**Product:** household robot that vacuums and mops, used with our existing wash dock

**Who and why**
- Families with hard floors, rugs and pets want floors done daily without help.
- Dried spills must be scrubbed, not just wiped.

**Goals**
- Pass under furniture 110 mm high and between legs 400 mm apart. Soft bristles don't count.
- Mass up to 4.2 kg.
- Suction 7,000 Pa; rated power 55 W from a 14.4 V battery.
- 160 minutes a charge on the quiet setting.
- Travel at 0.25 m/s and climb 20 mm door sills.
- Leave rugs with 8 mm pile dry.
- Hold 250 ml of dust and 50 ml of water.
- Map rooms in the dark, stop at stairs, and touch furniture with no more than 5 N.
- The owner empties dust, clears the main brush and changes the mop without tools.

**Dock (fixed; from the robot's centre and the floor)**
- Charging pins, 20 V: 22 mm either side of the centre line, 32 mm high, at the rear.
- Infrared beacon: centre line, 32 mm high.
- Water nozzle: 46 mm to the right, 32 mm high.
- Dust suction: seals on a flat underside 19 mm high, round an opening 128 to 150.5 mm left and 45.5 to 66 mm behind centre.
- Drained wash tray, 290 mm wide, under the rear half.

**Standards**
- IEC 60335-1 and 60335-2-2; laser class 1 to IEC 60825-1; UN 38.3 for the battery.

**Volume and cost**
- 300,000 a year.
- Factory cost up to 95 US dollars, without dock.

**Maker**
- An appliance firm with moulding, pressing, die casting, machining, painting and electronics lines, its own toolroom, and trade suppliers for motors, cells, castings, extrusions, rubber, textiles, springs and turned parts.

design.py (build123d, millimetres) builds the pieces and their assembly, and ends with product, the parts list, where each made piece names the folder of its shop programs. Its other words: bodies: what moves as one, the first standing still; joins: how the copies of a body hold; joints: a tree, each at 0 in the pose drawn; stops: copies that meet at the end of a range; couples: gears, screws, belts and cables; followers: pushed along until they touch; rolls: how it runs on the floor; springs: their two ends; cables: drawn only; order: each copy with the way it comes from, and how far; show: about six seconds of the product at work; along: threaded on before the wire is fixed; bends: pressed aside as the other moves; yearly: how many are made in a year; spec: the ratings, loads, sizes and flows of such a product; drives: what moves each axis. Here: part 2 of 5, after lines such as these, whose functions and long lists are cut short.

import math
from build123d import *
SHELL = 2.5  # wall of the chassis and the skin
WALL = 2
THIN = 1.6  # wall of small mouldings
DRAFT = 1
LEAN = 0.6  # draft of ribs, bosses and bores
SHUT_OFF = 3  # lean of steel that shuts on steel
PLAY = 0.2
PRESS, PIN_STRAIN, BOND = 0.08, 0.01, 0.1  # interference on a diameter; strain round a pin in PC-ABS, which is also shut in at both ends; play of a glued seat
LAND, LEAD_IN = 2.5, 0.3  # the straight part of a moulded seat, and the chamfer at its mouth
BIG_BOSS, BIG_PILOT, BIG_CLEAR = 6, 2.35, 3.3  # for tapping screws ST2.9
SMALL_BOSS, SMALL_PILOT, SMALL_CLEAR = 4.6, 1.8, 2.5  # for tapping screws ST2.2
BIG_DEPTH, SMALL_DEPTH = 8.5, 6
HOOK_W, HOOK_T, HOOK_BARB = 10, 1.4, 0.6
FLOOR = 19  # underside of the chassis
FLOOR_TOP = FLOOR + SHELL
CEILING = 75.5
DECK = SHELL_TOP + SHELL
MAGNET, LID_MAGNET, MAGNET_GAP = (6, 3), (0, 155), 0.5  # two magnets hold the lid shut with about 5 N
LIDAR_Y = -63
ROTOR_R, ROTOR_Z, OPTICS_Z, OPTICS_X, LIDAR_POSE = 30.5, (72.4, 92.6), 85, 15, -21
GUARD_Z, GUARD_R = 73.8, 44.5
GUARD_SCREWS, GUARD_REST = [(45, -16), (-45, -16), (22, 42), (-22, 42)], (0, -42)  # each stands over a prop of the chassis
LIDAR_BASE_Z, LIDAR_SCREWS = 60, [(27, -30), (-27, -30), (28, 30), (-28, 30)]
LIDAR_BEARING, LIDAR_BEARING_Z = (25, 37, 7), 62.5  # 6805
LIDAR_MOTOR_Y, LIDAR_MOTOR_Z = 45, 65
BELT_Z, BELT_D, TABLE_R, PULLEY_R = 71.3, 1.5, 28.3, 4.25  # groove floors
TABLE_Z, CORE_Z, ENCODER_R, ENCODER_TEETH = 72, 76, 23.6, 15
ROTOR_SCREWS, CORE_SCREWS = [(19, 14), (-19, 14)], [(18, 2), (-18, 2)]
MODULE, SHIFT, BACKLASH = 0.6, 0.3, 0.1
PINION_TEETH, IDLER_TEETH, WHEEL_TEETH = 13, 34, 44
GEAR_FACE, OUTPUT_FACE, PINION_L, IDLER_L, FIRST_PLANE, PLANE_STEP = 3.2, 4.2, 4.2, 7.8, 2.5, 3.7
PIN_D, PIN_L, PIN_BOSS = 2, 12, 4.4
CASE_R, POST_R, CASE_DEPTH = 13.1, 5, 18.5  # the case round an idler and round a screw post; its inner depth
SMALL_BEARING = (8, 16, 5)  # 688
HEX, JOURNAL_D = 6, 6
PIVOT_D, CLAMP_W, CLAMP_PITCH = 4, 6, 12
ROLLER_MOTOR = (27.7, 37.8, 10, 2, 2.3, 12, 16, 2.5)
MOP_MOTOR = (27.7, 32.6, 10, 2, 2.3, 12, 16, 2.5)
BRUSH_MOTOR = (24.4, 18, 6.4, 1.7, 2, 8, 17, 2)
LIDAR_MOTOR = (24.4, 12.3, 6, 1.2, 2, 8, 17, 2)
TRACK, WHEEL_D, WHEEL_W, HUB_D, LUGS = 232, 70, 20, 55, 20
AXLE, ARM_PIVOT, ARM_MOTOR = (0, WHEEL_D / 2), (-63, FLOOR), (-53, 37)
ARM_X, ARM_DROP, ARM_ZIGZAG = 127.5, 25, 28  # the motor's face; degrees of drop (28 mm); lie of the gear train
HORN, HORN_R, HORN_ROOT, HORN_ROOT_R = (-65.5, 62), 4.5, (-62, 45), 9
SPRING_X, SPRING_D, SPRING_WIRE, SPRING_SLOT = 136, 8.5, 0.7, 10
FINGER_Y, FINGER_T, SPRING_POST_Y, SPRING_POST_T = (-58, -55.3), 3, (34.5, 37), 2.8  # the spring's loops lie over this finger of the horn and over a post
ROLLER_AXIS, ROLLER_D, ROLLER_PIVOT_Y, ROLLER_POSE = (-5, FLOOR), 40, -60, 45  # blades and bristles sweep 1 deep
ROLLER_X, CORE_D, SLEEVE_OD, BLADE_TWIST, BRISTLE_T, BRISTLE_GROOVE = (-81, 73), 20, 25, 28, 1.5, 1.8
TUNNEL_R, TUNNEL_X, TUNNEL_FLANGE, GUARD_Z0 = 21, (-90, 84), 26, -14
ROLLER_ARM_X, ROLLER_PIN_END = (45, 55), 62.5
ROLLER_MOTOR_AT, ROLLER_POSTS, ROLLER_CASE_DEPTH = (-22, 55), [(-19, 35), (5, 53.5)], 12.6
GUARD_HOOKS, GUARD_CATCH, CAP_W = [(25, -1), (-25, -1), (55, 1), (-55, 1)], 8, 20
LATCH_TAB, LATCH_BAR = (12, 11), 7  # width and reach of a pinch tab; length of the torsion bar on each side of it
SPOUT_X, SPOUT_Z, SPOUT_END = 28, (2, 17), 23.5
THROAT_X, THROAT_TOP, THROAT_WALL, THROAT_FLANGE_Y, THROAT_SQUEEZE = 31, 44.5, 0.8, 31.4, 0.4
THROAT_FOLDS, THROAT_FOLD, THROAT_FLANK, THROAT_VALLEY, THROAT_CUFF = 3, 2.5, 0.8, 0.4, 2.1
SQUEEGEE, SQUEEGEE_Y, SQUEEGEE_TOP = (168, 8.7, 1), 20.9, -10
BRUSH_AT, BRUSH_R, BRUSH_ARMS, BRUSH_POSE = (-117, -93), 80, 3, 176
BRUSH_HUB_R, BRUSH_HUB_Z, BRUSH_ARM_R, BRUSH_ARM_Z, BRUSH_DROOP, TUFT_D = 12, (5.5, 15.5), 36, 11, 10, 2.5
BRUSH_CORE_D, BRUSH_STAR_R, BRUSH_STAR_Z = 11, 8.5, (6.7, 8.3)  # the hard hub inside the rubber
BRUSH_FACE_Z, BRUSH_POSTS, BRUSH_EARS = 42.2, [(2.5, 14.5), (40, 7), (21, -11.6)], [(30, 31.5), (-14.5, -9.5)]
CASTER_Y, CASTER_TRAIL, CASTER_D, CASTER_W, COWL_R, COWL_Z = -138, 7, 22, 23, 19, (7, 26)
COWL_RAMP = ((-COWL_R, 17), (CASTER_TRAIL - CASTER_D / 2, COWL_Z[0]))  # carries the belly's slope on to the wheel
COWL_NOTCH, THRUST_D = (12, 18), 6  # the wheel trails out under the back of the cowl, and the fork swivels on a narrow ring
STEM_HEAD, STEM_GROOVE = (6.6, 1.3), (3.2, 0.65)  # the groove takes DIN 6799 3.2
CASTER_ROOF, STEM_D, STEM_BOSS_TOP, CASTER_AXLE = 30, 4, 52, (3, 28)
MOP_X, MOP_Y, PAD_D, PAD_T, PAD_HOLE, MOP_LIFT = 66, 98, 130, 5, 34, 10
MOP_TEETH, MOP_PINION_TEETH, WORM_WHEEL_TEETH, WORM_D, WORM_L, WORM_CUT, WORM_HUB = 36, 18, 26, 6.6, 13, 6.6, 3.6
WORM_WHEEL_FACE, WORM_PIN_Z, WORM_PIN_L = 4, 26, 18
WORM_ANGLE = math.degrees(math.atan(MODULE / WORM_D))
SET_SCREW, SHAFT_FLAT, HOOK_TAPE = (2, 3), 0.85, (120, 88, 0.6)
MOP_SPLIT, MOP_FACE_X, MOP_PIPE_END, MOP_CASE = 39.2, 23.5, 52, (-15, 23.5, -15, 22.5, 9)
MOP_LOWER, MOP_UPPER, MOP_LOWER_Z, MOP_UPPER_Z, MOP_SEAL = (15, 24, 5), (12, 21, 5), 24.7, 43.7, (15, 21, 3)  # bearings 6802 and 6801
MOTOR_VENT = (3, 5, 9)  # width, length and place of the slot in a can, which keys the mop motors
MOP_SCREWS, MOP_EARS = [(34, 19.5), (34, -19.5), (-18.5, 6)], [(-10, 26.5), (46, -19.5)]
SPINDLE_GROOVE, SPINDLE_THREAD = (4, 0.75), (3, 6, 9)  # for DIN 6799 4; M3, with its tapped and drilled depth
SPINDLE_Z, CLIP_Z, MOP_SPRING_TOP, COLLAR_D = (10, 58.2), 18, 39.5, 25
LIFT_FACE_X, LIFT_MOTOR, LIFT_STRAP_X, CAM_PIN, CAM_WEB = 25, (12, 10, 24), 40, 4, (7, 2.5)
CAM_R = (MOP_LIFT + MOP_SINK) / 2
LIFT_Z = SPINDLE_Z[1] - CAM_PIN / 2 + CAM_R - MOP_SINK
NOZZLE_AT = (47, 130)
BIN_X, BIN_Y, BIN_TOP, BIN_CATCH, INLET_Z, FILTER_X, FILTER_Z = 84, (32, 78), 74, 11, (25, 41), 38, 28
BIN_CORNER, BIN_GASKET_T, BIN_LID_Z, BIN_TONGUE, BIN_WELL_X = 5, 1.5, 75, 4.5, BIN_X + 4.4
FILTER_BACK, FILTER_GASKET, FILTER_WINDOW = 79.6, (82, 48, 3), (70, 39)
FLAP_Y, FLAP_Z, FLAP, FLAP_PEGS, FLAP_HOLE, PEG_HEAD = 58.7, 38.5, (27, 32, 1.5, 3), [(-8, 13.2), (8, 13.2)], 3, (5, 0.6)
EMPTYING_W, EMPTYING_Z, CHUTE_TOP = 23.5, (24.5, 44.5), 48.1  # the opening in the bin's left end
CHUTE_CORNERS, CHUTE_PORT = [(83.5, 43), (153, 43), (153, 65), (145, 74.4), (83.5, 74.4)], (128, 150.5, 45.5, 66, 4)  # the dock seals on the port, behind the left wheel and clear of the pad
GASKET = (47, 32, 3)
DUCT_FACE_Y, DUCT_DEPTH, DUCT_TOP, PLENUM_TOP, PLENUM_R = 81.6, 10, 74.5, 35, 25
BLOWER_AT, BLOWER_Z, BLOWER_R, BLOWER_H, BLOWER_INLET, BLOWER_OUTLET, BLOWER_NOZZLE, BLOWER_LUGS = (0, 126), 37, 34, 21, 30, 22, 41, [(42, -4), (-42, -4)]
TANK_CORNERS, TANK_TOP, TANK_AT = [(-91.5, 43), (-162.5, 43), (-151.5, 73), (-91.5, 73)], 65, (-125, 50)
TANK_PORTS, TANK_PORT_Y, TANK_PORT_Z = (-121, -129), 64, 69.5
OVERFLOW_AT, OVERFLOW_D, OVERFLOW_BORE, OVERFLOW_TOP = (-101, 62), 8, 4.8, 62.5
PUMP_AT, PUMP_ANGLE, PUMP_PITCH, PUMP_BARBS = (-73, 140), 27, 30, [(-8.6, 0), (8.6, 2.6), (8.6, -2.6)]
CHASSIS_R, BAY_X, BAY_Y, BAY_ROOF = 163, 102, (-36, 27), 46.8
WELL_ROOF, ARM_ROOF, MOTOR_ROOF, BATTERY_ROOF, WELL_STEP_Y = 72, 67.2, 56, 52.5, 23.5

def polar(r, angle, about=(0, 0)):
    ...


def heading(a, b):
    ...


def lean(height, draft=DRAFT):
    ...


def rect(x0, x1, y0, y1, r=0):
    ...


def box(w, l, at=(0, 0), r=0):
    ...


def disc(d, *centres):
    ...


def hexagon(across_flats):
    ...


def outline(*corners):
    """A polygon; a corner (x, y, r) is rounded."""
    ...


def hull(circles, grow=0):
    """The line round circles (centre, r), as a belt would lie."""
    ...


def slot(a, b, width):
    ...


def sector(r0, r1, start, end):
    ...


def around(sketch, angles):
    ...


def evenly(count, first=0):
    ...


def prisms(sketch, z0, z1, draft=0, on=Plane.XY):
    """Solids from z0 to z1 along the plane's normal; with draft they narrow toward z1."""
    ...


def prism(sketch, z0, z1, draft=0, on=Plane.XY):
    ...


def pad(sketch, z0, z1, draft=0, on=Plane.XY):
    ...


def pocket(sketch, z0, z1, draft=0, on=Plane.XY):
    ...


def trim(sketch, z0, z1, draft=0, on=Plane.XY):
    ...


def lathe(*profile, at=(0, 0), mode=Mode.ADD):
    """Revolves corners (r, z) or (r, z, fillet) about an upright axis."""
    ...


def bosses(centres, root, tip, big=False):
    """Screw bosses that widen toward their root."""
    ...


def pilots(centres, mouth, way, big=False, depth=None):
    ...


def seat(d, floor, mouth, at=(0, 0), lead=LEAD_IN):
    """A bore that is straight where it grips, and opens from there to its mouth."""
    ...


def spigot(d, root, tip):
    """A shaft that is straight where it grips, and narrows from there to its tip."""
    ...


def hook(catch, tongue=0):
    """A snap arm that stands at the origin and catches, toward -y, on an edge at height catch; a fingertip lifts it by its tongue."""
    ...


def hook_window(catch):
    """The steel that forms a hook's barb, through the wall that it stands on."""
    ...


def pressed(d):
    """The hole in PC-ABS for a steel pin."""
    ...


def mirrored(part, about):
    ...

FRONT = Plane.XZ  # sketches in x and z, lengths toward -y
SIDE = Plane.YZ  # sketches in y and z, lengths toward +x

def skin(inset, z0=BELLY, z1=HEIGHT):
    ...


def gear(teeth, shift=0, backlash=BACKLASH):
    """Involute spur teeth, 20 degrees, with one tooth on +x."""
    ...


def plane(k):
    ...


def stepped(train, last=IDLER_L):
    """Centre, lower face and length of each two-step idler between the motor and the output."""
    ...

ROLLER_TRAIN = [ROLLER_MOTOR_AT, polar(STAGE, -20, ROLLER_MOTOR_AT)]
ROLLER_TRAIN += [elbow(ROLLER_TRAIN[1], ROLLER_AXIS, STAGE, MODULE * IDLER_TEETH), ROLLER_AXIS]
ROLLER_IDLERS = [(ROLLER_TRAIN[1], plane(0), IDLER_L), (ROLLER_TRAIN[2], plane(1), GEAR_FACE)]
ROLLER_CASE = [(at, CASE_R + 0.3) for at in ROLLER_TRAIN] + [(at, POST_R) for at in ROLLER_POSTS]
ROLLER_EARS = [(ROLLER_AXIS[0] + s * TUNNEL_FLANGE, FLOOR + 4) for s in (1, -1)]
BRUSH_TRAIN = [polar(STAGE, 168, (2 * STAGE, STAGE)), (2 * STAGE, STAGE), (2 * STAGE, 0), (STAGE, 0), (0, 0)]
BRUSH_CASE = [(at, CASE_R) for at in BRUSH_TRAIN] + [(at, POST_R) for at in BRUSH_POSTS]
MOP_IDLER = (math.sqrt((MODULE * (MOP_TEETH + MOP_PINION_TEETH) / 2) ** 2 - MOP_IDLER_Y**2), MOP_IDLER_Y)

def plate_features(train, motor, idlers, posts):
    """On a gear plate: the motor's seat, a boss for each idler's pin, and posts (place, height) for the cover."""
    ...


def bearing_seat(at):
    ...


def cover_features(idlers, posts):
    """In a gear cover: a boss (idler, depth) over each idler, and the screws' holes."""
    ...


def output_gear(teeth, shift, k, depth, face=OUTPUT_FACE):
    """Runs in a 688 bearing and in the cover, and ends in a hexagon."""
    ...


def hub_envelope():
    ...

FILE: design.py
def make_wheel_hub():
    nose = ARM_X + WALL - SMALL_BEARING[2] - TRACK / 2  # bears on the inner ring
    with BuildPart() as hub:
        add(hub_envelope())
        for way in (1, -1):
            pocket(disc(HUB_D - 4), way * WHEEL_W / 2, way, DRAFT)
        pad(around(rect(4.5, HUB_D / 2 - 1.5, -0.7, 0.7), evenly(6)), 1, 6, LEAN)
        pad(disc(10.6), 1, nose, LEAN)
        pocket(hexagon(HEX + 0.1), nose, 1, LEAN)
        pocket(disc(BIG_CLEAR), -1, 1)
    return hub.part


def make_tyre():
    r = WHEEL_D / 2
    with BuildPart() as tyre:
        for way, first in ((1, 0), (-1, 180 / LUGS)):
            tread = disc(WHEEL_D) - around(outline((r - 2, -1.6), (r + 1, -2.5), (r + 1, 2.5), (r - 2, 1.6)), evenly(LUGS, first + 180 / LUGS))
            pad(tread, 0, way * WHEEL_W / 2, LEAN)
        add(hub_envelope(), mode=Mode.SUBTRACT)
    return tyre.part


def coil(outside, wire, length):
    with BuildPart() as spring:
        pad(disc(outside) - disc(outside - 2 * wire), 0, length)
    return spring.part


LOOP_R = (SPRING_D - SPRING_WIRE) / 2
SPRING_Y = (round(FINGER_Y[0] + math.sqrt((LOOP_R - SPRING_WIRE / 2) ** 2 - FINGER_T**2 / 4) - LOOP_R, 2),
            round(SPRING_POST_Y[1] + (SPRING_POST_T + SPRING_WIRE) / 2 - lean(HORN[1] - FLOOR_TOP, LEAN), 2))
WHEEL_SPRING_L = SPRING_Y[1] - SPRING_Y[0]


def make_wheel_spring():
    """The coils, with a loop at each end. It presses the tyre down with 7.5 N folded, 6.3 N at 10 of drop and 4.4 N at 28: a wheel carries 8.3 N while the pads are down, and more would lift the robot off its stops."""
    with BuildPart() as spring:
        pad(disc(SPRING_D) - disc(SPRING_D - 2 * SPRING_WIRE), LOOP_R + 1.6, WHEEL_SPRING_L - LOOP_R - 1.6)
        with Locations(*(Pos(0, 0, z) * Rot(90, 0, 0) for z in (LOOP_R, WHEEL_SPRING_L - LOOP_R))):
            Torus(LOOP_R, SPRING_WIRE / 2)
        trim(disc(2 * SPRING_D), 0, WHEEL_SPRING_L)
    return spring.part


# ---------------------------------------------------------------- roller; the origin lies on its axis
def along_x(sketch, x0, x1):
    return prism(sketch, x0, x1, on=SIDE)


def tunnel_room(way):
    return along_x(disc(2 * TUNNEL_R), *TUNNEL_X) & prism(rect(TUNNEL_X[0] + WALL, TUNNEL_X[1] - WALL, -30, 30), 0, way * 30, LEAN)


def tunnel_ends(way, x0=TUNNEL_X[0], x1=TUNNEL_X[1] + 2):
    return prism(rect(x0, x1, -40, 40), 0, way * 30, LEAN)


def spout_bore():
    return prism(rect(-SPOUT_X, SPOUT_X, *SPOUT_Z, 3), -SPOUT_END, 0, LEAN, on=FRONT)


def throat_relief():
    return rect(-SPOUT_X - 5, SPOUT_X + 5, SPOUT_END, 40)


def cap_notch(way):
    return prism(rect(TUNNEL_X[0] - 2, TUNNEL_X[0] + 4, -CAP_W / 2 - PLAY, CAP_W / 2 + PLAY), 0, way * (CAP_W + PLAY) / 2, LEAN)


def make_roller_housing():
    x0, x1 = TUNNEL_X
    pivot = ROLLER_PIVOT_Y - ROLLER_AXIS[0]
    ears = [(y - ROLLER_AXIS[0], z - FLOOR) for y, z in ROLLER_EARS]
    with BuildPart() as housing:
        add(along_x(disc(2 * (TUNNEL_R + WALL)), x0, x1) & tunnel_ends(1))
        add(along_x(rect(-TUNNEL_FLANGE, TUNNEL_FLANGE, 0, WALL), x0, x1) & tunnel_ends(1))
        add(prism(rect(-SPOUT_X - WALL, SPOUT_X + WALL, 0, SPOUT_END + 1), 0, SPOUT_Z[1] + WALL, DRAFT) & prism(rect(-50, 50, 0, SPOUT_END), 0, 30))
        pad([box(HOOK_W + 4, THIN, (x, side * (TUNNEL_FLANGE - THIN / 2))) for x, side in GUARD_HOOKS], WALL, GUARD_CATCH, LEAN)
        cheeks = [(x + s * (HOOK_W / 2 + PLAY + THIN / 2), side * (TUNNEL_FLANGE + 0.2)) for x, side in GUARD_HOOKS for s in (1, -1)]
        pad([box(THIN, 3.2, at) for at in cheeks], 0, GUARD_CATCH - 1, LEAN)  # hold the guard, and with it the roller, endwise
        for y, z in ears:
            add(along_x(hull([((y, z), 2.5), ((y, -z), 2.7)]), x1 - 8, x1) & tunnel_ends(1, x1 - 8))
            pocket(disc(SMALL_PILOT, (y, z)), x1, x1 - SMALL_DEPTH, on=SIDE)
        for s in (1, -1):
            inner, outer = (s * x for x in ROLLER_ARM_X)
            pad(rect(inner, outer, pivot, -TUNNEL_FLANGE), 0, WALL)
            add(prism(box(THIN + 0.3, 44, ((inner + outer) / 2, pivot + 22)), 0, 15, LEAN) & along_x(outline((pivot, 0), (pivot, 3), (-17, 14), (-17, 0)), -60, 60))
            add(along_x(disc(PIVOT_D, (pivot, 0)), inner, s * ROLLER_PIN_END))
        add([tunnel_room(1), spout_bore(), cap_notch(1)], mode=Mode.SUBTRACT)
        pocket(throat_relief(), 0, WALL)
        pocket(disc(SMALL_BEARING[1] + 4 + PLAY), x1 - 3, x1, on=SIDE)
    return housing.part


def guard_hook_places():
    return [Pos(x, side * (TUNNEL_FLANGE + PLAY)) * Rot(0, 0, 90 - 90 * side) for x, side in GUARD_HOOKS]


def guard_envelope():
    x0, x1 = TUNNEL_X[0] - 6, TUNNEL_X[1] - PLAY
    return along_x(disc(2 * (TUNNEL_R + WALL)), x0, x1) & prism(rect(x0, x1, -40, 40), 0, GUARD_Z0, LEAN)


def make_roller_guard():
    """The front hooks go in first. The rear two rock on torsion bars: a pinch of 4 N on their tabs frees them, and the guard swings off."""
    x0, x1 = TUNNEL_X
    (wide, reach), root, latches = LATCH_TAB, TUNNEL_FLANGE + PLAY, [x for x, side in GUARD_HOOKS if side > 0]
    ears = [box(HOOK_W + 6 if side < 0 else wide + 2 * LATCH_BAR + 6, 6, (x, side * (root - 1)), 1) for x, side in GUARD_HOOKS]
    with BuildPart() as guard:
        add(guard_envelope())
        pad(rect(x0, x1 - 1, -TUNNEL_FLANGE, TUNNEL_FLANGE) + ears - throat_relief(), 0, -WALL)
        pocket([box(wide + 2 * LATCH_BAR, THIN, (x, root - THIN / 2)) for x in latches], 0, -WALL)
        pad([rect(x - wide / 2, x + wide / 2, root + PLAY, root + WALL) for x in latches], -WALL, -reach, LEAN)
        pad(rect(x0, x1 - 1, SQUEEGEE_Y - 1.5, SQUEEGEE_Y), SQUEEGEE_TOP + 1, GUARD_Z0, LEAN)
        add(tunnel_room(-1), mode=Mode.SUBTRACT)
        add(along_x(disc(2 * TUNNEL_R), x0 - 5, x0) & prism(rect(x0 - 4.2, x0, -30, 30), 0, -(CAP_W + PLAY) / 2, LEAN), mode=Mode.SUBTRACT)
        add(cap_notch(-1), mode=Mode.SUBTRACT)
        pocket(disc(SMALL_BEARING[1] + 4 + PLAY), x1 - 3, x1, on=SIDE)
        for place in guard_hook_places():
            add(place * hook_window(GUARD_CATCH), mode=Mode.SUBTRACT)
            add(place * hook(GUARD_CATCH))
    return guard.part


def make_squeegee():
    """Closes the gap behind the roller, so that the air comes in with the dirt."""
    length, height, thickness = SQUEEGEE
    with BuildPart() as strip:
        pad(box(length, height, r=1), 0, thickness)
    return strip.part


def make_roller_gear_plate():
    with BuildPart() as plate:
        pad(hull(ROLLER_CASE) + slot(*ROLLER_EARS, 7), 0, WALL)
        bearing_seat(ROLLER_AXIS)
        plate_features(ROLLER_TRAIN, ROLLER_MOTOR, ROLLER_IDLERS, [(at, ROLLER_CASE_DEPTH) for at in ROLLER_POSTS])
        pocket(disc(SMALL_CLEAR, *ROLLER_EARS), 0, WALL)
    return plate.part


def make_roller_gear_cover():
    with BuildPart() as cover:
        pad(hull(ROLLER_CASE), WALL, ROLLER_CASE_DEPTH + WALL, DRAFT)
        pocket(hull(ROLLER_CASE, -THIN), WALL, ROLLER_CASE_DEPTH, DRAFT)
        cover_features([(idler, ROLLER_CASE_DEPTH) for idler in ROLLER_IDLERS], [(at, ROLLER_CASE_DEPTH) for at in ROLLER_POSTS])
        pocket(disc(JOURNAL_D + 0.15, ROLLER_AXIS), ROLLER_CASE_DEPTH, ROLLER_CASE_DEPTH + WALL)
    return cover.part


def make_roller_gear():
    return output_gear(IDLER_TEETH, SHIFT, 1, ROLLER_CASE_DEPTH)


def core_envelope():
    with BuildPart() as core:
        pad(disc(CORE_D), *ROLLER_X, 0.55)
        pad(disc(11), ROLLER_X[1], ROLLER_X[1] + 5.8, DRAFT)
    return core.part


def make_roller_core():
    """z is the robot's x."""
    z0, z1 = ROLLER_X
    with BuildPart() as core:
        add(core_envelope())
        seat(SMALL_BEARING[1] - PRESS, z0 + SMALL_BEARING[2], z0)
        pocket(disc(15.4), z0, z1 - 2.5, 0.55)
        pocket(hexagon(HEX + 0.15), z1 + 5.8, z1 - 0.5, LEAN)
    return core.part


def chevron(section, short=0):
    """A strip that winds from the roller's middle to both ends."""
    middle, reach = sum(ROLLER_X) / 2, (ROLLER_X[1] - ROLLER_X[0]) / 2
    start = section.face().rotate(Axis.Z, -BLADE_TWIST / 2).translate((0, 0, middle))
    half = Solid.extrude_linear_with_rotation(start, (0, 0, middle), (0, 0, reach - short), BLADE_TWIST * (1 - short / reach))
    return half + half.mirror(Plane.XY.offset(middle))


def make_roller_blades():
    r = SLEEVE_OD / 2
    with BuildPart() as blades:
        pad(disc(SLEEVE_OD), *ROLLER_X)
        for blade in around(outline((r - 0.6, -1), (ROLLER_D / 2, -0.5), (ROLLER_D / 2, 0.5), (r - 0.6, 1)), (0, 180)):
            add(chevron(blade, 1))
        for groove in around(rect(r - BRISTLE_GROOVE, r + 1, -(BRISTLE_T + BOND) / 2, (BRISTLE_T + BOND) / 2), (90, 270)):
            add(chevron(groove, 3), mode=Mode.SUBTRACT)
        add(core_envelope(), mode=Mode.SUBTRACT)
    return blades.part


def make_bristle_strip():
    r = SLEEVE_OD / 2
    with BuildPart() as strip:
        add(chevron(rect(r - BRISTLE_GROOVE, ROLLER_D / 2, -BRISTLE_T / 2, BRISTLE_T / 2), 3))
    return strip.part


def make_roller_end_cap():
    """The origin is the face of the roller's bearing."""
    back = TUNNEL_X[0] - 4 - ROLLER_X[0]
    with BuildPart() as cap:
        pad(box(CAP_W, CAP_W, r=3), back, -0.8, LEAN)
        pocket(box(CAP_W - 2 * THIN, CAP_W - 2 * THIN, r=1.4), back, -2.8, LEAN)
        pad(disc(SMALL_BEARING[0] + 2.4), -0.8, 0)
        spigot(SMALL_BEARING[0] + PRESS, 0, SMALL_BEARING[2])
        pocket(disc(4), -2.8, SMALL_BEARING[2] - THIN, LEAN)
    return cap.part


THROAT_Y = (ROLLER_AXIS[0] + SPOUT_END, BAY_Y[1] + 1.7, BAY_Y[1] + SHELL, BIN_Y[0] + 1.5)  # first and last fold, flange, lip


def throat_bellows(inset):
    """From the spout's bore to the bin's inlet."""
    length, foot = THROAT_Y[1] - THROAT_Y[0], THROAT_VALLEY / 2 + 0.6 * inset
    pitch = length / THROAT_FOLDS
    fold = [(foot, 0), (foot + THROAT_FLANK, THROAT_FOLD), (pitch - foot - THROAT_FLANK, THROAT_FOLD), (pitch - foot, 0)]
    mouth = (SPOUT_X, FLOOR + SPOUT_Z[0], FLOOR + SPOUT_Z[1], THROAT_Y[0])
    inlet = (SPOUT_X + THROAT_WALL, INLET_Z[0] - THROAT_WALL, INLET_Z[1] + THROAT_WALL, THROAT_Y[1])
    rows = [(*(a + (b - a) * (k * pitch + along) / length for a, b in zip(mouth, inlet)), out - inset) for k in range(THROAT_FOLDS) for along, out in fold]
    rows = [(*mouth[:3], THROAT_Y[0] - THROAT_CUFF, -inset), (*mouth, -inset), *rows, (*inlet, -inset), (*inlet[:3], THROAT_Y[3], -inset)]
    return Solid.make_loft([(FRONT.offset(-y).location * rect(-x - out, x + out, z0 - out, z1 + out, 3 + out)).wire() for x, z0, z1, y, out in rows], ruled=True)


def make_throat_seal():
    """A bellows of 30 Shore A, which gives way with 0.5 N a mm: its cuff is bonded in the spout, and its lip folds against the bin."""
    with BuildPart() as throat:
        add(throat_bellows(0))
        flange = prism(rect(-THROAT_X - 4, THROAT_X + 4, FLOOR_TOP, THROAT_TOP + 4, 3), -BAY_Y[1], -THROAT_FLANGE_Y, on=FRONT)
        add(flange - prism(rect(-50, 50, 0, THROAT_Y[2]), FLOOR, CEILING, DRAFT))  # its front lies on the wall of the roller's bay
        add(throat_bellows(THROAT_WALL), mode=Mode.SUBTRACT)
        pocket(rect(-BIN_X, BIN_X, BIN_Y[0] + THROAT_SQUEEZE, BIN_Y[1]), BIN_TOP, FLOOR, DRAFT)  # the lip's edge leans as the bin's wall does
    return throat.part


# ---------------------------------------------------------------- side brush
BRUSH_BUSH_END = BRUSH_FACE_Z - BRUSH_HUB_Z[1] - 0.3


def make_brush_gear_plate():
    """z points down from the motor's face"""
    with BuildPart() as plate:
        pad(hull(BRUSH_CASE) + [slot(ear, BRUSH_TRAIN[3], 7) for ear in BRUSH_EARS], 0, WALL)
        pad(disc(7), WALL, 5, DRAFT)
        seat(4.15, 0, 5)
        plate_features(BRUSH_TRAIN, BRUSH_MOTOR, stepped(BRUSH_TRAIN), [(at, CASE_DEPTH) for at in BRUSH_POSTS])
        pocket(disc(SMALL_CLEAR, *BRUSH_EARS), 0, WALL)
    return plate.part


def make_brush_gearcase():
    with BuildPart() as case:
        pad(hull(BRUSH_CASE), WALL, CASE_DEPTH + WALL, DRAFT)
        pocket(hull(BRUSH_CASE, -THIN), WALL, CASE_DEPTH, DRAFT)
        cover_features([(idler, CASE_DEPTH) for idler in stepped(BRUSH_TRAIN)], [(at, CASE_DEPTH) for at in BRUSH_POSTS])
        pad(disc(12), CASE_DEPTH + WALL, BRUSH_BUSH_END, DRAFT)
        pocket(disc(8.15), CASE_DEPTH, BRUSH_BUSH_END, LEAN)
    return case.part


def make_brush_gear():
    end = BRUSH_BUSH_END + 0.3
    with BuildPart() as part:
        pad(gear(IDLER_TEETH, -SHIFT), plane(3), plane(3) + OUTPUT_FACE)
        pad(disc(5.4), plane(3), 5 + PLAY, LEAN)
        spigot(4, 5 + PLAY, 0.5)
        pad(disc(11), plane(3) + OUTPUT_FACE, CASE_DEPTH - PLAY)
        pad(disc(8), CASE_DEPTH - PLAY, end, LEAN)
        pad(hexagon(HEX), end, end + 5.7, LEAN)
        pilots([(0, 0)], end + 5.7, -1, depth=10.5)
        pocket(disc(2), 0.5, end - 6.2, LEAN)
    return part.part


def brush_arm(angle):
    """The frame of an arm: z runs out along it, y is up."""
    return Rot(0, 0, angle) * Pos(0, 0, BRUSH_ARM_Z) * Rot(0, BRUSH_DROOP, 0) * SIDE.location


def brush_hub_envelope():
    (z0, z1), (low, high) = BRUSH_HUB_Z, BRUSH_STAR_Z
    with BuildPart() as hub:
        pad(disc(BRUSH_CORE_D), low, z1, LEAN)
        pad(disc(BRUSH_CORE_D), low, z0)
        pad(around(slot((0, 0), (BRUSH_STAR_R - 1.5, 0), 3), evenly(6, 30)), low, high)
    return hub.part


def make_brush_hub():
    """Takes the drive and the screw; its star keys the rubber"""
    z0, z1 = BRUSH_HUB_Z
    with BuildPart() as hub:
        add(brush_hub_envelope())
        pocket(hexagon(HEX + 0.1), z1, z1 - 5.7, LEAN)
        pocket(disc(5), z0, z0 + 2.3)
        pocket(disc(SMALL_CLEAR), z0, z1)
    return hub.part


def make_side_brush():
    z0, z1 = BRUSH_HUB_Z
    with BuildPart() as brush:
        lathe((0, z0), (BRUSH_HUB_R - 3, z0), (BRUSH_HUB_R, z0 + 3.4, 1.5), (BRUSH_HUB_R - 0.4, z1), (0, z1))
        for a in evenly(BRUSH_ARMS):
            add(brush_arm(a) * prism(disc(TUFT_D + 2.2), BRUSH_HUB_R - 3, BRUSH_ARM_R, LEAN))
            add(brush_arm(a) * prism(disc(TUFT_D), BRUSH_ARM_R - 16, BRUSH_ARM_R), mode=Mode.SUBTRACT)
        pocket(disc(2 * BRUSH_HUB_R - 5), z1, z0 + 4, DRAFT)
        add(brush_hub_envelope(), mode=Mode.SUBTRACT)
    return brush.part


def make_bristle_tuft():
    knee = BRUSH_ARM_R + 10
    start = (brush_arm(0) * Pos(0, 0, knee - 1)).position
    tips = [(0, 2.6), (-2.3, 1), (2.3, 1), (-2.5, 4), (2.5, 4), (-4.6, 2.4), (4.6, 2.4), (0, 5.4), (-7, 0.8), (7, 4)]
    with BuildPart() as tuft:
        add(brush_arm(0) * prism(disc(TUFT_D), BRUSH_ARM_R - 16, knee))
        for k, (y, z) in enumerate(tips):
            root, tip = start + Vector(0, y / 7, (z - 2.6) / 4), Vector(BRUSH_R - k % 3, y, z)
            add(Solid.make_cone(0.45, 0.8 if k < 7 else 0.3, (tip - root).length, Plane(root, z_dir=tip - root)))
    return tuft.part


# ---------------------------------------------------------------- caster
def under_cowl_ramp():
    nose, foot = COWL_RAMP
    ahead = polar(40, heading(foot, nose), foot)
    return along_x(outline(foot, ahead, (ahead[0], foot[1])), -60, 60)


def cowl_notch():
    (y, top), low = COWL_NOTCH, COWL_Z[0]
    return along_x(outline((y - lean(top - low, SHUT_OFF), low), (y, top), (60, top), (60, low)), -60, 60)


def make_caster_fork():
    z0, z1 = COWL_Z
    with BuildPart() as fork:
        lathe((0, z0), (COWL_R, z0), (COWL_R - 0.5, z1, 3), (0, z1))
        lathe((0, z0), (COWL_R - THIN, z0), (COWL_R - THIN - 0.5, z1 - WALL, 1.2), (0, z1 - WALL), mode=Mode.SUBTRACT)
        for s in (1, -1):  # cheeks
            add(prism(box(WALL, 40, (s * (CASTER_W / 2 + 1.3), 0)), z1 - WALL, z0, LEAN) & prism(disc(2 * COWL_R - 2.4), z0, z1))
        apron = CASTER_TRAIL - CASTER_D / 2 - 0.6  # closes the cowl ahead of the wheel
        add(prism(rect(-COWL_R, COWL_R, apron - WALL, apron), z1 - WALL, z0, LEAN) & prism(disc(2 * COWL_R - 2.4), z0, z1))
        add([under_cowl_ramp(), cowl_notch()], mode=Mode.SUBTRACT)
        pad(disc(8.4), z1, CASTER_ROOF, DRAFT)
        ring = fork.edges().group_by(Axis.Z)[-1][0]
        chamfer(ring, ring.radius - THRUST_D / 2)
        pocket(disc(STEM_D - PRESS), z1 - WALL, CASTER_ROOF)
        pocket(disc(CASTER_AXLE[0] - PRESS, (CASTER_TRAIL, CASTER_D / 2)), -COWL_R, COWL_R, on=SIDE)
    return fork.part


def make_caster_wheel():
    r, half = CASTER_D / 2, CASTER_W / 2
    with BuildPart() as wheel:
        with BuildSketch(Plane.XZ):
            with BuildLine():
                ThreePointArc((r - 3.4, -half), (r, 0), (r - 3.4, half))
                Polyline((r - 3.4, half), (1.68, half), (1.56, 0), (1.68, -half), (r - 3.4, -half))
            make_face()
        revolve(axis=Axis.Z)
        for way in (1, -1):
            lathe((3.4, way * half), (r - 4.6, way * half), (r - 4.75, way), (3.55, way), mode=Mode.SUBTRACT)
    return wheel.part


STEM_LEVELS = (COWL_Z[1] - WALL, STEM_BOSS_TOP + 0.3, STEM_BOSS_TOP + 3)  # under the head, groove, tip


def make_caster_stem():
    head, groove, tip = STEM_LEVELS
    r = STEM_D / 2
    with BuildPart() as stem:
        lathe((0, head), (r, head), (r, tip - 0.4), (r - 0.4, tip), (0, tip))
        pad(disc(STEM_HEAD[0]), head, head - STEM_HEAD[1])
        pocket(disc(2 * STEM_D) - disc(STEM_GROOVE[0]), groove, groove + STEM_GROOVE[1])
    return stem.part


# ---------------------------------------------------------------- mops; the origin lies on the spindle, +x is outboard on the left
def mop_envelope(level, roof):
    """A half of the gearcase from the split to level, with the half pipe that grips the motor."""
    way = math.copysign(1, level - MOP_SPLIT)
    pipe = along_x(disc(MOP_MOTOR[0] + 2 * WALL, (0, MOP_SPLIT)), MOP_FACE_X - 3, MOP_PIPE_END)
    return prism(rect(*MOP_CASE), MOP_SPLIT, level + way * roof, DRAFT) + (pipe & prism(rect(MOP_FACE_X - WALL - 0.4, MOP_PIPE_END, -30, 30), MOP_SPLIT, MOP_SPLIT + way * 20, LEAN))


def mop_pipe(way):
    """The room of the motor's can, out to the end of the pipe."""
    return along_x(disc(MOP_MOTOR[0] + WALL, (0, MOP_SPLIT)), MOP_FACE_X, MOP_PIPE_END) & prism(rect(0, MOP_PIPE_END, -30, 30), MOP_SPLIT, MOP_SPLIT + way * 20, LEAN)


def mop_rooms(level):
    x0, x1, y0, y1, r = MOP_CASE
    pocket(rect(x0 + WALL, x1 - WALL, y0 + WALL, y1 - WALL, r - WALL), MOP_SPLIT, level, DRAFT)
    pocket(disc(MOP_MOTOR[2] + 0.1, (0, MOP_SPLIT)), MOP_FACE_X - 3, MOP_FACE_X + 1, on=SIDE)
    way = math.copysign(1, level - MOP_SPLIT)
    can = along_x(disc(MOP_MOTOR[0] - PRESS, (0, MOP_SPLIT)), MOP_FACE_X - 1, MOP_PIPE_END)
    add(can & prism(rect(MOP_FACE_X - 0.15, 90, -30, 30), MOP_SPLIT, MOP_SPLIT + way * 20, LEAN), mode=Mode.SUBTRACT)


def mop_lugs(places):
    return [slot(at, (at[0], 0) if at[0] > -15 else (0, at[1]), 7) for at in places]


def make_left_mop_case():
    floor = MOP_LOWER_Z + MOP_LOWER[2]
    with BuildPart() as case:
        add(mop_envelope(floor, WALL))
        pad(mop_lugs(MOP_SCREWS + MOP_EARS), MOP_SPLIT, MOP_SPLIT - WALL)
        bosses(MOP_SCREWS, MOP_SPLIT - WALL, MOP_SPLIT - 7)
        pad(disc(MOP_LOWER[1] + 4), floor - WALL, FLOOR_TOP, DRAFT)
        bosses([MOP_IDLER], floor - WALL, floor - 5)
        mop_rooms(floor)
        pad(box(MOTOR_VENT[1] - PLAY, MOTOR_VENT[0] - 0.1, (MOP_FACE_X + MOTOR_VENT[2], 0)), MOP_SPLIT - MOP_MOTOR[0] / 2 - 0.5, MOP_SPLIT - MOP_MOTOR[0] / 2 + 0.9)
        pad(disc(PIN_BOSS, MOP_IDLER), floor, floor + 0.4)
        pocket(disc(pressed(PIN_D), MOP_IDLER), floor + 0.4, WORM_PIN_Z)
        seat(MOP_LOWER[1] - PRESS, MOP_LOWER_Z, floor)
        pocket(disc(MOP_SEAL[1] - PRESS), MOP_LOWER_Z, FLOOR_TOP, DRAFT)
        pilots(MOP_SCREWS, MOP_SPLIT, -1)
        pocket(disc(SMALL_CLEAR, *MOP_EARS), MOP_SPLIT, MOP_SPLIT - WALL)
    return case.part


def make_right_mop_case():
    return mirrored(make_left_mop_case(), Plane.YZ)


CAM_FACE_X = COLLAR_D / 2 + 0.8
LIFT_SCREWS = [(LIFT_STRAP_X, s * (LIFT_MOTOR[0] / 2 + 3.5)) for s in (1, -1)]


def make_left_mop_cover():
    wide, high, long = LIFT_MOTOR
    bed = LIFT_Z - high / 2
    with BuildPart() as cover:
        add(mop_envelope(MOP_UPPER_Z, WALL))
        pad(mop_lugs(MOP_SCREWS), MOP_SPLIT, MOP_SPLIT + WALL)
        pad(disc(MOP_UPPER[1] + 4), MOP_UPPER_Z + WALL, MOP_UPPER_Z + MOP_UPPER[2] + 1.5, DRAFT)
        pad([box(THIN, wide + 1, (LIFT_FACE_X + x, 0)) for x in (4, long - 4)], MOP_SPLIT + 10, bed, LEAN)
        pad([box(THIN, wide + 1, (x, 0)) for x in (LIFT_FACE_X - THIN / 2, LIFT_FACE_X + long + THIN / 2)], MOP_SPLIT + 10, bed + 2, LEAN)
        pad([rect(LIFT_FACE_X - 1, LIFT_FACE_X + long + 1, s * wide / 2, s * (wide / 2 + THIN)) for s in (1, -1)], MOP_SPLIT + 10, LIFT_Z + 2, LEAN)
        bosses(LIFT_SCREWS, MOP_SPLIT + 8, LIFT_Z + high / 2)
        pilots(LIFT_SCREWS, LIFT_Z + high / 2, -1, depth=11)
        roof, flank = MOP_UPPER_Z + WALL, CAM_WEB[0] / 2 - lean(LIFT_Z - CAM_R - MOP_UPPER_Z - WALL, LEAN)
        pad(rect(CAM_FACE_X + 0.3, CAM_FACE_X + CAM_WEB[1] - 0.2, flank, flank + 7), roof, LIFT_Z - CAM_R + 1.5, LEAN)  # the cam finds its zero on this stop
        mop_rooms(MOP_UPPER_Z)
        pad(disc(PIN_BOSS + 0.4, MOP_IDLER), MOP_UPPER_Z, MOP_SPLIT + WORM_WHEEL_FACE / 2 + PLAY, 2)
        pocket(disc(PIN_D + 0.1, MOP_IDLER), MOP_SPLIT, WORM_PIN_Z + WORM_PIN_L + 0.3)
        seat(MOP_UPPER[1] - PRESS, MOP_UPPER_Z + MOP_UPPER[2], MOP_UPPER_Z)
        pocket(disc(MOP_UPPER[1] - 3), MOP_UPPER_Z + MOP_UPPER[2], MOP_UPPER_Z + MOP_UPPER[2] + 1.5, 3)
        pocket(disc(SMALL_CLEAR, *MOP_SCREWS), MOP_SPLIT, MOP_SPLIT + WALL)
    return cover.part


def make_right_mop_cover():
    return mirrored(make_left_mop_cover(), Plane.YZ)


def make_lift_strap():
    ends = [(0, y) for _, y in LIFT_SCREWS]
    with BuildPart() as strap:
        pad(slot(*ends, 7), 0, WALL)
        pocket(disc(SMALL_CLEAR, *ends), 0, WALL)
    return strap.part


WORM_LEAD, WORM_ROOT_R, WORM_TIP_R, WORM_GAP = math.pi * MODULE, WORM_D / 2 - 1.25 * MODULE, WORM_D / 2 + MODULE, 0.45
WORM_NECK_D, WORM_BORE = 2 * WORM_ROOT_R - PLAY, MOP_MOTOR[4] + 0.02


def make_worm():
    """Single start, right hand; the hub lies toward the motor, and its set screw bears on the shaft's flat."""
    out = WORM_TIP_R + 0.1
    mouth = WORM_GAP / 2 + lean(out - WORM_ROOT_R, 20)
    section = Plane.XZ.location * outline((WORM_ROOT_R, -WORM_GAP / 2), (out, -mouth), (out, mouth), (WORM_ROOT_R, WORM_GAP / 2)).face()
    turn = Solid.sweep(section, Wire([Edge.make_helix(WORM_LEAD, WORM_LEAD, WORM_D / 2)]), is_frenet=True)
    with BuildPart() as worm:
        pad(disc(2 * WORM_TIP_R), WORM_L - WORM_CUT, WORM_L)
        for k in range(2, math.ceil(WORM_L / WORM_LEAD) + 1):
            add(turn.translate((0, 0, k * WORM_LEAD)), mode=Mode.SUBTRACT)
        pad(disc(WORM_NECK_D), WORM_HUB, WORM_L - WORM_CUT)
        pad(disc(2 * WORM_TIP_R), 0, WORM_HUB)
        pocket(disc(WORM_BORE), 0, WORM_L)
        pocket(disc(SET_SCREW[0], (0, WORM_HUB / 2)), 0, WORM_D, on=SIDE)
    return worm.part


def make_worm_wheel():
    """Helical, right hand, at the worm's lead angle of 5.2 degrees; it runs in grease."""
    bottom, low, high = MOP_LOWER_Z + MOP_LOWER[2] + 0.6, MOP_SPLIT - WORM_WHEEL_FACE / 2, MOP_SPLIT + WORM_WHEEL_FACE / 2
    twist = math.degrees(lean(WORM_WHEEL_FACE, WORM_ANGLE) / (MODULE * WORM_WHEEL_TEETH / 2))
    with BuildPart() as wheel:
        teeth = gear(WORM_WHEEL_TEETH).face().rotate(Axis.Z, -twist / 2).translate((0, 0, low))
        add(Solid.extrude_linear_with_rotation(teeth, (0, 0, low), (0, 0, WORM_WHEEL_FACE), twist))
        pad(disc(MODULE * (MOP_PINION_TEETH + 3)), low, bottom + 4.6, 3)
        pad(gear(MOP_PINION_TEETH), bottom + 4.6, bottom, 0.8)
        pocket(disc(PIN_D + 0.1), bottom, high)
        pocket(disc(3), high, MOP_SPLIT - 2, 2)
    return wheel.part

def make_mop_gear():
    shoulder = MOP_LOWER_Z + MOP_LOWER[2]
    top = MOP_UPPER_Z + MOP_UPPER[2]
    with BuildPart() as sleeve:
        pad(gear(MOP_TEETH), shoulder + 0.8, shoulder + 4.8)
        pad(disc(MOP_LOWER[0] + 2.5), shoulder + 0.8, shoulder, 3)
        spigot(MOP_LOWER[0] + PRESS, shoulder, FLOOR_TOP - 0.5)
        pad(disc(MOP_UPPER[0] + 2), shoulder + 4.8, MOP_UPPER_Z, LEAN)
        spigot(MOP_UPPER[0] + PRESS, MOP_UPPER_Z, top)
        pocket(disc(11.2), FLOOR_TOP - 0.5, MOP_SPRING_TOP, LEAN)
        pocket(hexagon(HEX + 0.12), MOP_SPRING_TOP, top, -0.55)
    return sleeve.part


def make_mop_spindle():
    """Slides in the gear's hexagon on PTFE grease."""
    (low, high), (thread, tapped, drilled), r = SPINDLE_Z, SPINDLE_THREAD, HEX / 2 - LEAD_IN
    with BuildPart() as spindle:
        pad(hexagon(HEX), *SPINDLE_Z)
        lathe((0, low), (r, low), (r + 1, low + 1), (r + 1, high - 1), (r, high), (0, high), mode=Mode.INTERSECT)
        pocket(disc(8) - disc(SPINDLE_GROOVE[0]), CLIP_Z, CLIP_Z + SPINDLE_GROOVE[1])
        pocket(disc(thread), high, high - tapped)
        pocket(disc(2.5), high, high - drilled)
    return spindle.part


MOP_SPRING_Z = CLIP_Z + SPINDLE_GROOVE[1]
MOP_SPRING = (8.6, 0.6, MOP_SPRING_TOP - MOP_SPRING_Z)


def make_mop_spring():
    return coil(*MOP_SPRING)


def make_lift_collar():
    with BuildPart() as collar:
        pad(disc(COLLAR_D), 0, WALL)
        pad(disc(10.2), 0, -3)
        pocket(hexagon(HEX + 0.1), 0, -3)
        pocket(disc(BIG_CLEAR), 0, WALL)
    return collar.part


def d_section(d, flat):
    return disc(d) & rect(-d, d, -d, flat - d / 2)


def make_lift_cam():
    """z runs from the gearmotor's face along its shaft; the pin lies toward -y."""
    web, (wide, thick) = LIFT_FACE_X - CAM_FACE_X, CAM_WEB
    with BuildPart() as cam:
        pad(disc(wide - PLAY), web - thick, 1.5, LEAN)
        pad(slot((0, 0), (0, -CAM_R), wide), web - thick, web)
        pad(disc(CAM_PIN, (0, -CAM_R)), web, web + 6)
        pocket(d_section(3 - PRESS, 2.5 - PRESS), 1.5, web - 2)
    return cam.part


def make_mop_holder():
    top, r = PAD_T + WALL, math.dist(NOZZLE_AT, (MOP_X, MOP_Y))
    with BuildPart() as holder:
        pad(disc(PAD_D - 6), PAD_T, top + 1.4, DRAFT)
        pocket(disc(PAD_D - 9), top + 1.4, top, DRAFT)
        pad(around(rect(4.5, PAD_D / 2 - 4, -0.6, 0.6), evenly(12)), top, top + 1.4)
        pad(disc(2 * r + 11) - disc(2 * r + 8.6), top, top + 1.4)  # keeps the water from being flung past the windows
        pad(disc(PAD_HOLE - PLAY) - disc(PAD_HOLE - 3), PAD_T, PAD_T - 3)
        pocket(disc(HOOK_TAPE[0] + 2 * PLAY) - disc(HOOK_TAPE[1] - 2 * PLAY), PAD_T, PAD_T + HOOK_TAPE[2])
        pad(disc(10.2), top, CLIP_Z - 1, LEAN)
        pocket(hexagon(HEX + 0.1), SPINDLE_Z[0], CLIP_Z - 1, -LEAN)
        pocket(disc(MAGNET[0] + BOND), top, SPINDLE_Z[0])
        pocket(around(sector(r - 4, r + 4, 7, 23), evenly(12)), PAD_T, top)  # water drips through to the pad
    return holder.part


def make_hook_tape():
    outside, bore, thickness = HOOK_TAPE
    with BuildPart() as tape:
        pad(disc(outside) - disc(bore), 0, thickness)
    return tape.part


def make_mop_pad():
    with BuildPart() as cloth:
        pad(disc(PAD_D) - disc(PAD_HOLE), 0, PAD_T)
    return cloth.part


# ---------------------------------------------------------------- lidar; the origin lies on its axis
def make_lidar_base():
    z, top = LIDAR_BASE_Z, LIDAR_BASE_Z + WALL
    motor, (_, outside, width) = (0, LIDAR_MOTOR_Y), LIDAR_BEARING
    with BuildPart() as base:
        pad(disc(2 * ROTOR_R) + disc(LIDAR_MOTOR[0] + 4.4, motor) + slot((0, 0), motor, 20) + [slot((0, 0), at, 9) for at in GUARD_SCREWS + LIDAR_SCREWS + [GUARD_REST]], z, top)
        pad(disc(LIDAR_MOTOR[0] + 4.4, motor), top, LIDAR_MOTOR_Z + WALL, DRAFT)
        pocket(disc(LIDAR_MOTOR[0] + 0.8, motor), z, LIDAR_MOTOR_Z, DRAFT)
        pocket(disc(LIDAR_MOTOR[2] + 0.1, motor) + disc(LIDAR_MOTOR[7] + 0.3, *((s * LIDAR_MOTOR[6] / 2, LIDAR_MOTOR_Y) for s in (1, -1))), z, LIDAR_MOTOR_Z + WALL)
        pad(disc(outside + 4.2), top, LIDAR_BEARING_Z + width - 0.5, DRAFT)
        seat(outside + BOND, LIDAR_BEARING_Z, LIDAR_BEARING_Z + width - 0.5)
        pocket(disc(outside - 3), LIDAR_BEARING_Z, top, 5)
        teeth = [sector(ENCODER_R - 0.65, ENCODER_R + 0.65, a, a + (12 if k else 6)) for k, a in enumerate(evenly(ENCODER_TEETH))]  # the short tooth marks zero
        pad(teeth, top, top + 5.5, DRAFT)
        bosses(GUARD_SCREWS + [GUARD_REST], top, GUARD_Z)
        pilots(GUARD_SCREWS + [GUARD_REST], GUARD_Z, -1, depth=12)
        pocket(disc(SMALL_CLEAR, *LIDAR_SCREWS) + disc(5), z, top)
    return base.part


def make_lidar_turntable():
    bore, _, width = LIDAR_BEARING
    shoulder, top = LIDAR_BEARING_Z + width, TABLE_Z + WALL
    with BuildPart() as table:
        lathe((0, shoulder), (bore / 2 + 1.4, shoulder), (bore / 2 + 1.5, TABLE_Z), (TABLE_R - 1.7, TABLE_Z), (TABLE_R - THIN, BELT_Z - 2.3), (ROTOR_R - 0.5, BELT_Z - 2.3),
              (ROTOR_R - 0.5, BELT_Z - 1.2), (TABLE_R, BELT_Z - 0.8), (TABLE_R, BELT_Z + 0.8), (TABLE_R - 0.1, top), (0, top))
        spigot(bore - BOND, shoulder, LIDAR_BEARING_Z)
        pocket(disc(bore - 2 * WALL), LIDAR_BEARING_Z, top, DRAFT)
        bosses(CORE_SCREWS, top, CORE_Z)
        bosses(CORE_SCREWS, TABLE_Z, TABLE_Z - WALL)
        pilots(CORE_SCREWS, CORE_Z, -1)
        pocket(disc(SMALL_CLEAR, *ROTOR_SCREWS) + box(6, 6, (0, -ENCODER_R + 0.2), 0.5), TABLE_Z, top)
    return table.part


def rotor_room():
    return lathe((0, ROTOR_Z[0]), (TABLE_R + 0.4, ROTOR_Z[0]), (TABLE_R + 0.1, ROTOR_Z[1] - THIN, 0.8), (0, ROTOR_Z[1] - THIN), mode=Mode.PRIVATE)


def rotor_eyes():
    return prisms([disc(8.6, (-OPTICS_X, OPTICS_Z)), slot((OPTICS_X - 5, OPTICS_Z), (OPTICS_X + 0.5, OPTICS_Z), 8.6)], 15, 60, on=FRONT)


def make_lidar_rotor():
    z0, z1 = ROTOR_Z
    with BuildPart() as rotor:
        lathe((0, z0), (ROTOR_R, z0), (ROTOR_R - 0.3, z1, 1.5), (0, z1))
        add(rotor_room(), mode=Mode.SUBTRACT)
        add(rotor_eyes(), mode=Mode.SUBTRACT)
        bosses(ROTOR_SCREWS, z1 - THIN, TABLE_Z + WALL)
        pilots(ROTOR_SCREWS, TABLE_Z + WALL, 1, depth=16)
    return rotor.part


def make_lidar_pulley():
    r = PULLEY_R
    with BuildPart() as pulley:
        lathe((0, -2), (r + 1.3, -2), (r + 1.3, -1.1), (r, -0.75), (r, 0.75), (r + 1.3, 1.1), (r + 1.3, 2), (0, 2))
        pocket(disc(LIDAR_MOTOR[4] - PRESS), -2, 2)
    return pulley.part


# ---------------------------------------------------------------- air and water
def bin_outline(grow=0):
    return rect(-BIN_X - grow, BIN_X + grow, BIN_Y[0] - grow, BIN_Y[1] + grow, BIN_CORNER + grow)


def bin_inlet():
    return prism(rect(-SPOUT_X, SPOUT_X, *INLET_Z, 3), -BIN_Y[0] - 5, 0, on=FRONT)


def bin_room():
    return prism(bin_outline(-WALL), BIN_TOP, FLOOR_TOP + WALL, DRAFT)


FLAP_SEAT = Plane(Pos(BIN_X - lean(BIN_TOP - FLAP_Z), FLAP_Y, FLAP_Z) * Rot(0, DRAFT, 0) * SIDE.location)  # on the bin's left end


def bin_outlet():
    return prism(rect(FLAP_Y - EMPTYING_W / 2, FLAP_Y + EMPTYING_W / 2, *EMPTYING_Z, 3), BIN_X - 5, BIN_X + 5, on=SIDE)


def make_dust_bin(staked=True):
    """The two pegs on its left end are staked over the emptying flap."""
    floor, flap, (head, high) = FLOOR_TOP + WALL, FLAP[2], PEG_HEAD
    with BuildPart() as tub:
        pad(bin_outline(), BIN_TOP, FLOOR_TOP, DRAFT)
        pad(box(2 * BIN_X + 3, HOOK_W + 4, (0, sum(BIN_Y) / 2)), BIN_TOP - BIN_CATCH, BIN_TOP, -LEAN)
        add(bin_room(), mode=Mode.SUBTRACT)
        add(bin_inlet(), mode=Mode.SUBTRACT)
        pad(rect(-SPOUT_X - 3, SPOUT_X + 3, BIN_Y[0] + 1.8, BIN_Y[0] + 15), floor, INLET_Z[1] + 3, LEAN)  # a chimney keeps the dust from falling back
        add(prism(rect(-SPOUT_X - 1.6, SPOUT_X + 1.6, BIN_Y[0], BIN_Y[0] + 13.6), INLET_Z[1] + 3, floor, LEAN) & bin_room(), mode=Mode.SUBTRACT)
        add(bin_inlet(), mode=Mode.SUBTRACT)
        pocket(rect(-FILTER_X - 0.6, FILTER_X + 0.6, BIN_Y[1] - 6, BIN_Y[1] + 2), BIN_TOP, FILTER_Z, LEAN)
        add(bin_outlet(), mode=Mode.SUBTRACT)
        pad(disc(FLAP_HOLE, *FLAP_PEGS), -1, flap + (0 if staked else high * (head / FLAP_HOLE) ** 2), 1.5 * DRAFT, on=FLAP_SEAT)
        if staked:
            pad(disc(head, *FLAP_PEGS), flap, flap + high, on=FLAP_SEAT)
    return tub.part


BIN_HOOK = BIN_LID_Z - BIN_TOP + BIN_CATCH


def bin_hook_places():
    return [Pos(s * (BIN_X + 1.5 + PLAY), sum(BIN_Y) / 2, BIN_LID_Z) * Rot(0, 0, s * 90) * Rot(180, 0, 0) for s in (1, -1)]


def make_bin_lid():
    """A fingertip lifts either latch with 3 N, and the lid tilts off the other."""
    top = BIN_LID_Z + WALL
    with BuildPart() as lid:
        pad(bin_outline() + box(2 * BIN_X + 7.4, HOOK_W + 6, (0, sum(BIN_Y) / 2), 1), BIN_LID_Z, top)
        pad((bin_outline(-WALL - PLAY) - bin_outline(-WALL - 1.4)) - box(2 * FILTER_X + 8, 20, (0, BIN_Y[1])) - box(2 * BIN_X, HOOK_W + 6, (0, sum(BIN_Y) / 2)), BIN_LID_Z, BIN_LID_Z - 3)
        grips = [(s * 22, BIN_Y[0] + 17) for s in (1, -1)]
        pad([box(19, 23, at, 6) for at in grips], BIN_LID_Z, top - 11, DRAFT)
        pocket([box(15.6, 19.6, at, 4.3) for at in grips], top, top - 9.3, DRAFT)
        for place in bin_hook_places():
            add(place * hook_window(BIN_HOOK), mode=Mode.SUBTRACT)
            add(place * hook(BIN_HOOK, BIN_TONGUE))
    return lid.part


def make_bin_gasket():
    with BuildPart() as gasket:
        pad(bin_outline() - bin_outline(-WALL), 0, BIN_GASKET_T)
    return gasket.part


def make_filter_gasket():
    with BuildPart() as gasket:
        pad(box(*FILTER_GASKET[:2], r=2) - box(*FILTER_WINDOW, r=2), 0, FILTER_GASKET[2])
    return gasket.part


def make_emptying_flap():
    """Hangs shut on the bin's wall; the blower draws it tight, and the dock's suction swings it into the chute."""
    length, width, thickness, radius = FLAP
    with BuildPart() as flap:
        pad(box(length, width, r=radius) - disc(FLAP_HOLE, *FLAP_PEGS), 0, thickness)
    return flap.part


def chute_outline(inset=0):
    with BuildSketch() as sketch:
        add(outline(CHUTE_CORNERS[0], *((x, y, 4) for x, y in CHUTE_CORNERS[1:-1]), CHUTE_CORNERS[-1]))
        if inset:
            offset(amount=-inset)
    return sketch.sketch


def make_emptying_chute():
    """A trough, glued on the chassis, from the flap to the dock's port; its fin closes the bin's well."""
    (mouth, y0), (_, y1) = CHUTE_CORNERS[0], CHUTE_CORNERS[-1]
    inside = chute_outline(THIN) + rect(mouth - 1, mouth + 5, y0 + THIN, y1 - THIN)
    with BuildPart() as chute:
        pad(chute_outline(), FLOOR_TOP, CHUTE_TOP, LEAN)
        pad(rect(BIN_WELL_X, BIN_WELL_X + 2.1, y0 + 0.5, y1 - 0.5), CHUTE_TOP, CEILING - PLAY, LEAN)
        pocket(inside, FLOOR_TOP, CHUTE_TOP - THIN, LEAN)
        pocket(inside & rect(0, BIN_X + FLAP[2] + PLAY, 0, 100), FLOOR_TOP, CHUTE_TOP, LEAN)  # the flap passes here as the bin is lifted
    return chute.part


def duct_body(inset):
    mouth = prism(rect(-44 + inset, 44 - inset, DUCT_FACE_Y + inset, DUCT_FACE_Y + DUCT_DEPTH - inset, 3 - inset), FLOOR_TOP, DUCT_TOP - inset, LEAN)
    plenum = hull([((s * 30, DUCT_FACE_Y + DUCT_DEPTH), 6) for s in (1, -1)] + [(BLOWER_AT, PLENUM_R)], -inset)
    return mouth + prism(plenum, FLOOR_TOP, PLENUM_TOP - inset, DRAFT)


def duct_grille():
    return prisms([box(15, 17, (x, z), 2) for x in (-26.1, -8.7, 8.7, 26.1) for z in (40.5, 59.5)], -DUCT_FACE_Y - 4, -DUCT_FACE_Y + 30, on=FRONT)


def make_air_duct():
    with BuildPart() as duct:
        add(duct_body(0))
        add(duct_body(1.8), mode=Mode.SUBTRACT)
        add(duct_grille(), mode=Mode.SUBTRACT)
        add(along_x(outline((DUCT_FACE_Y, DUCT_TOP - 2.4), (DUCT_FACE_Y + 1.8, DUCT_TOP), (DUCT_FACE_Y, DUCT_TOP)), -50, 50), mode=Mode.SUBTRACT)  # leads the filter's gasket in
        pocket(disc(GASKET[1], BLOWER_AT), PLENUM_TOP - WALL, PLENUM_TOP)
    return duct.part


def make_inlet_gasket():
    with BuildPart() as gasket:
        pad(disc(GASKET[0]) - disc(GASKET[1]), 0, GASKET[2])
    return gasket.part


def outlet_tube(grow):
    y = BLOWER_AT[1] + BLOWER_R
    return along_x(rect(y - BLOWER_OUTLET - grow, y + grow, BLOWER_Z - grow, BLOWER_Z + BLOWER_H + grow, 2 + grow), BLOWER_R, 120) & skin(SHELL + 0.3)


def make_outlet_duct():
    with BuildPart() as duct:
        add(outlet_tube(1.5))
        add(outlet_tube(-0.3), mode=Mode.SUBTRACT)
        pocket(rect(54, 70, BLOWER_AT[1] + BLOWER_R - 2.2, 200), FLOOR, DECK)  # ends the rear wall square
    return duct.part


def tank_outline(grow=0):
    with BuildSketch() as sketch:
        add(outline(*((x, y, 5) for x, y in TANK_CORNERS)))
        if grow:
            offset(amount=grow)
    return sketch.sketch


def make_water_tank():
    """The standpipe vents it, and spills what the dock pumps in too much through the chassis into the wash tray."""
    with BuildPart() as tank:
        pad(tank_outline(), FLOOR_TOP, TANK_TOP, -LEAN)
        pocket(tank_outline(-THIN), FLOOR_TOP + THIN, TANK_TOP, -LEAN)
        pad(disc(OVERFLOW_D, OVERFLOW_AT), FLOOR_TOP + THIN, OVERFLOW_TOP, LEAN)
        pad(disc(OVERFLOW_D, OVERFLOW_AT), FLOOR_TOP, FLOOR, LEAN)
        pocket(disc(OVERFLOW_BORE, OVERFLOW_AT), FLOOR, OVERFLOW_TOP, LEAN)
    return tank.part


def barbs(centres, root, tip):
    """Plain hose tails; silicone tube 2 x 4 is stretched over them."""
    pad(disc(3.3, *centres), root, tip, DRAFT)


def make_tank_lid():
    """Outlet with its dip tube, and refill."""
    top, swell, y = TANK_TOP + THIN, lean(TANK_TOP - FLOOR_TOP, LEAN), TANK_PORT_Y
    outlet = (TANK_PORTS[0], y)
    with BuildPart() as lid:
        pad(tank_outline(swell), TANK_TOP, top)
        pad(tank_outline(swell - THIN - 0.1) - tank_outline(swell - THIN - 1.3), TANK_TOP, TANK_TOP - 2)
        pad([box(6, 6, (x, y)) for x in TANK_PORTS], top, TANK_PORT_Z + 3, DRAFT)
        pad(disc(3.3, *((x, TANK_PORT_Z) for x in TANK_PORTS)), -y, -y - 8, LEAN, on=FRONT)
        pad(disc(7.6, outlet), TANK_TOP, FLOOR_TOP + THIN + 1.5, LEAN)
        pocket(disc(4.6, outlet), FLOOR_TOP + THIN + 1.5, TANK_TOP, LEAN)
        pocket(disc(3, *((x, y) for x in TANK_PORTS)), TANK_TOP, TANK_PORT_Z + 1.4, LEAN)
        pocket(disc(1.3, *((x, TANK_PORT_Z) for x in TANK_PORTS)), -y, -y - 8, on=FRONT)
    return lid.part


# ---------------------------------------------------------------- chassis
def both(x0, x1, *rest):
    return [(x0, x1, *rest), (-x1, -x0, *rest)]


BAYS = [  # open downward: x0, x1, y0, y1, roof
    *both(BAY_X + 1.5, 152, -43, WELL_STEP_Y, WELL_ROOF),
    *both(BAY_X + 1.5, ARM_X + 0.5, 0, 40, WELL_ROOF),
    *both(ARM_X - 2, 144, -73, -36, ARM_ROOF),
    *both(85, ARM_X + 4, -73, -27, MOTOR_ROOF),
    *both(ROLLER_ARM_X[0] - 1, ROLLER_ARM_X[1] + 1, -66, -30, 34),
    (-BAY_X, BAY_X, *BAY_Y, BAY_ROOF),
    (41, BAY_X, -42, 18, 72.7),
    (-64, 83, -112, -72, BATTERY_ROOF),
    (70, 97, -112, -90, BATTERY_ROOF),  # for the battery's plug, and a finger on its latch
]
CLAMPS = [(s * x, y) for x, y in ((147.2, ARM_PIVOT[0]), (81.8, ARM_PIVOT[0]), (59.3, ROLLER_PIVOT_Y)) for s in (1, -1)]
CLAMP_SCREWS = [(x, y + s * CLAMP_PITCH / 2) for x, y in CLAMPS for s in (1, -1)]
BRUSH_SCREWS = [(BRUSH_AT[0] + x, BRUSH_AT[1] - y) for x, y in BRUSH_EARS]
MOP_MOUNTS = [(s * (MOP_X + x), MOP_Y + y) for s in (1, -1) for x, y in MOP_EARS]
BLOWER_SCREWS = [(BLOWER_AT[0] + x, BLOWER_AT[1] + y) for x, y in BLOWER_LUGS]
LIDAR_MOUNTS = [(x, LIDAR_Y + y) for x, y in LIDAR_SCREWS]
PUMP_SCREWS = [polar(s * PUMP_PITCH / 2, PUMP_ANGLE, PUMP_AT) for s in (1, -1)]
GUARD_PROPS = [(x, LIDAR_Y + y) for x, y in [GUARD_REST] + GUARD_SCREWS]
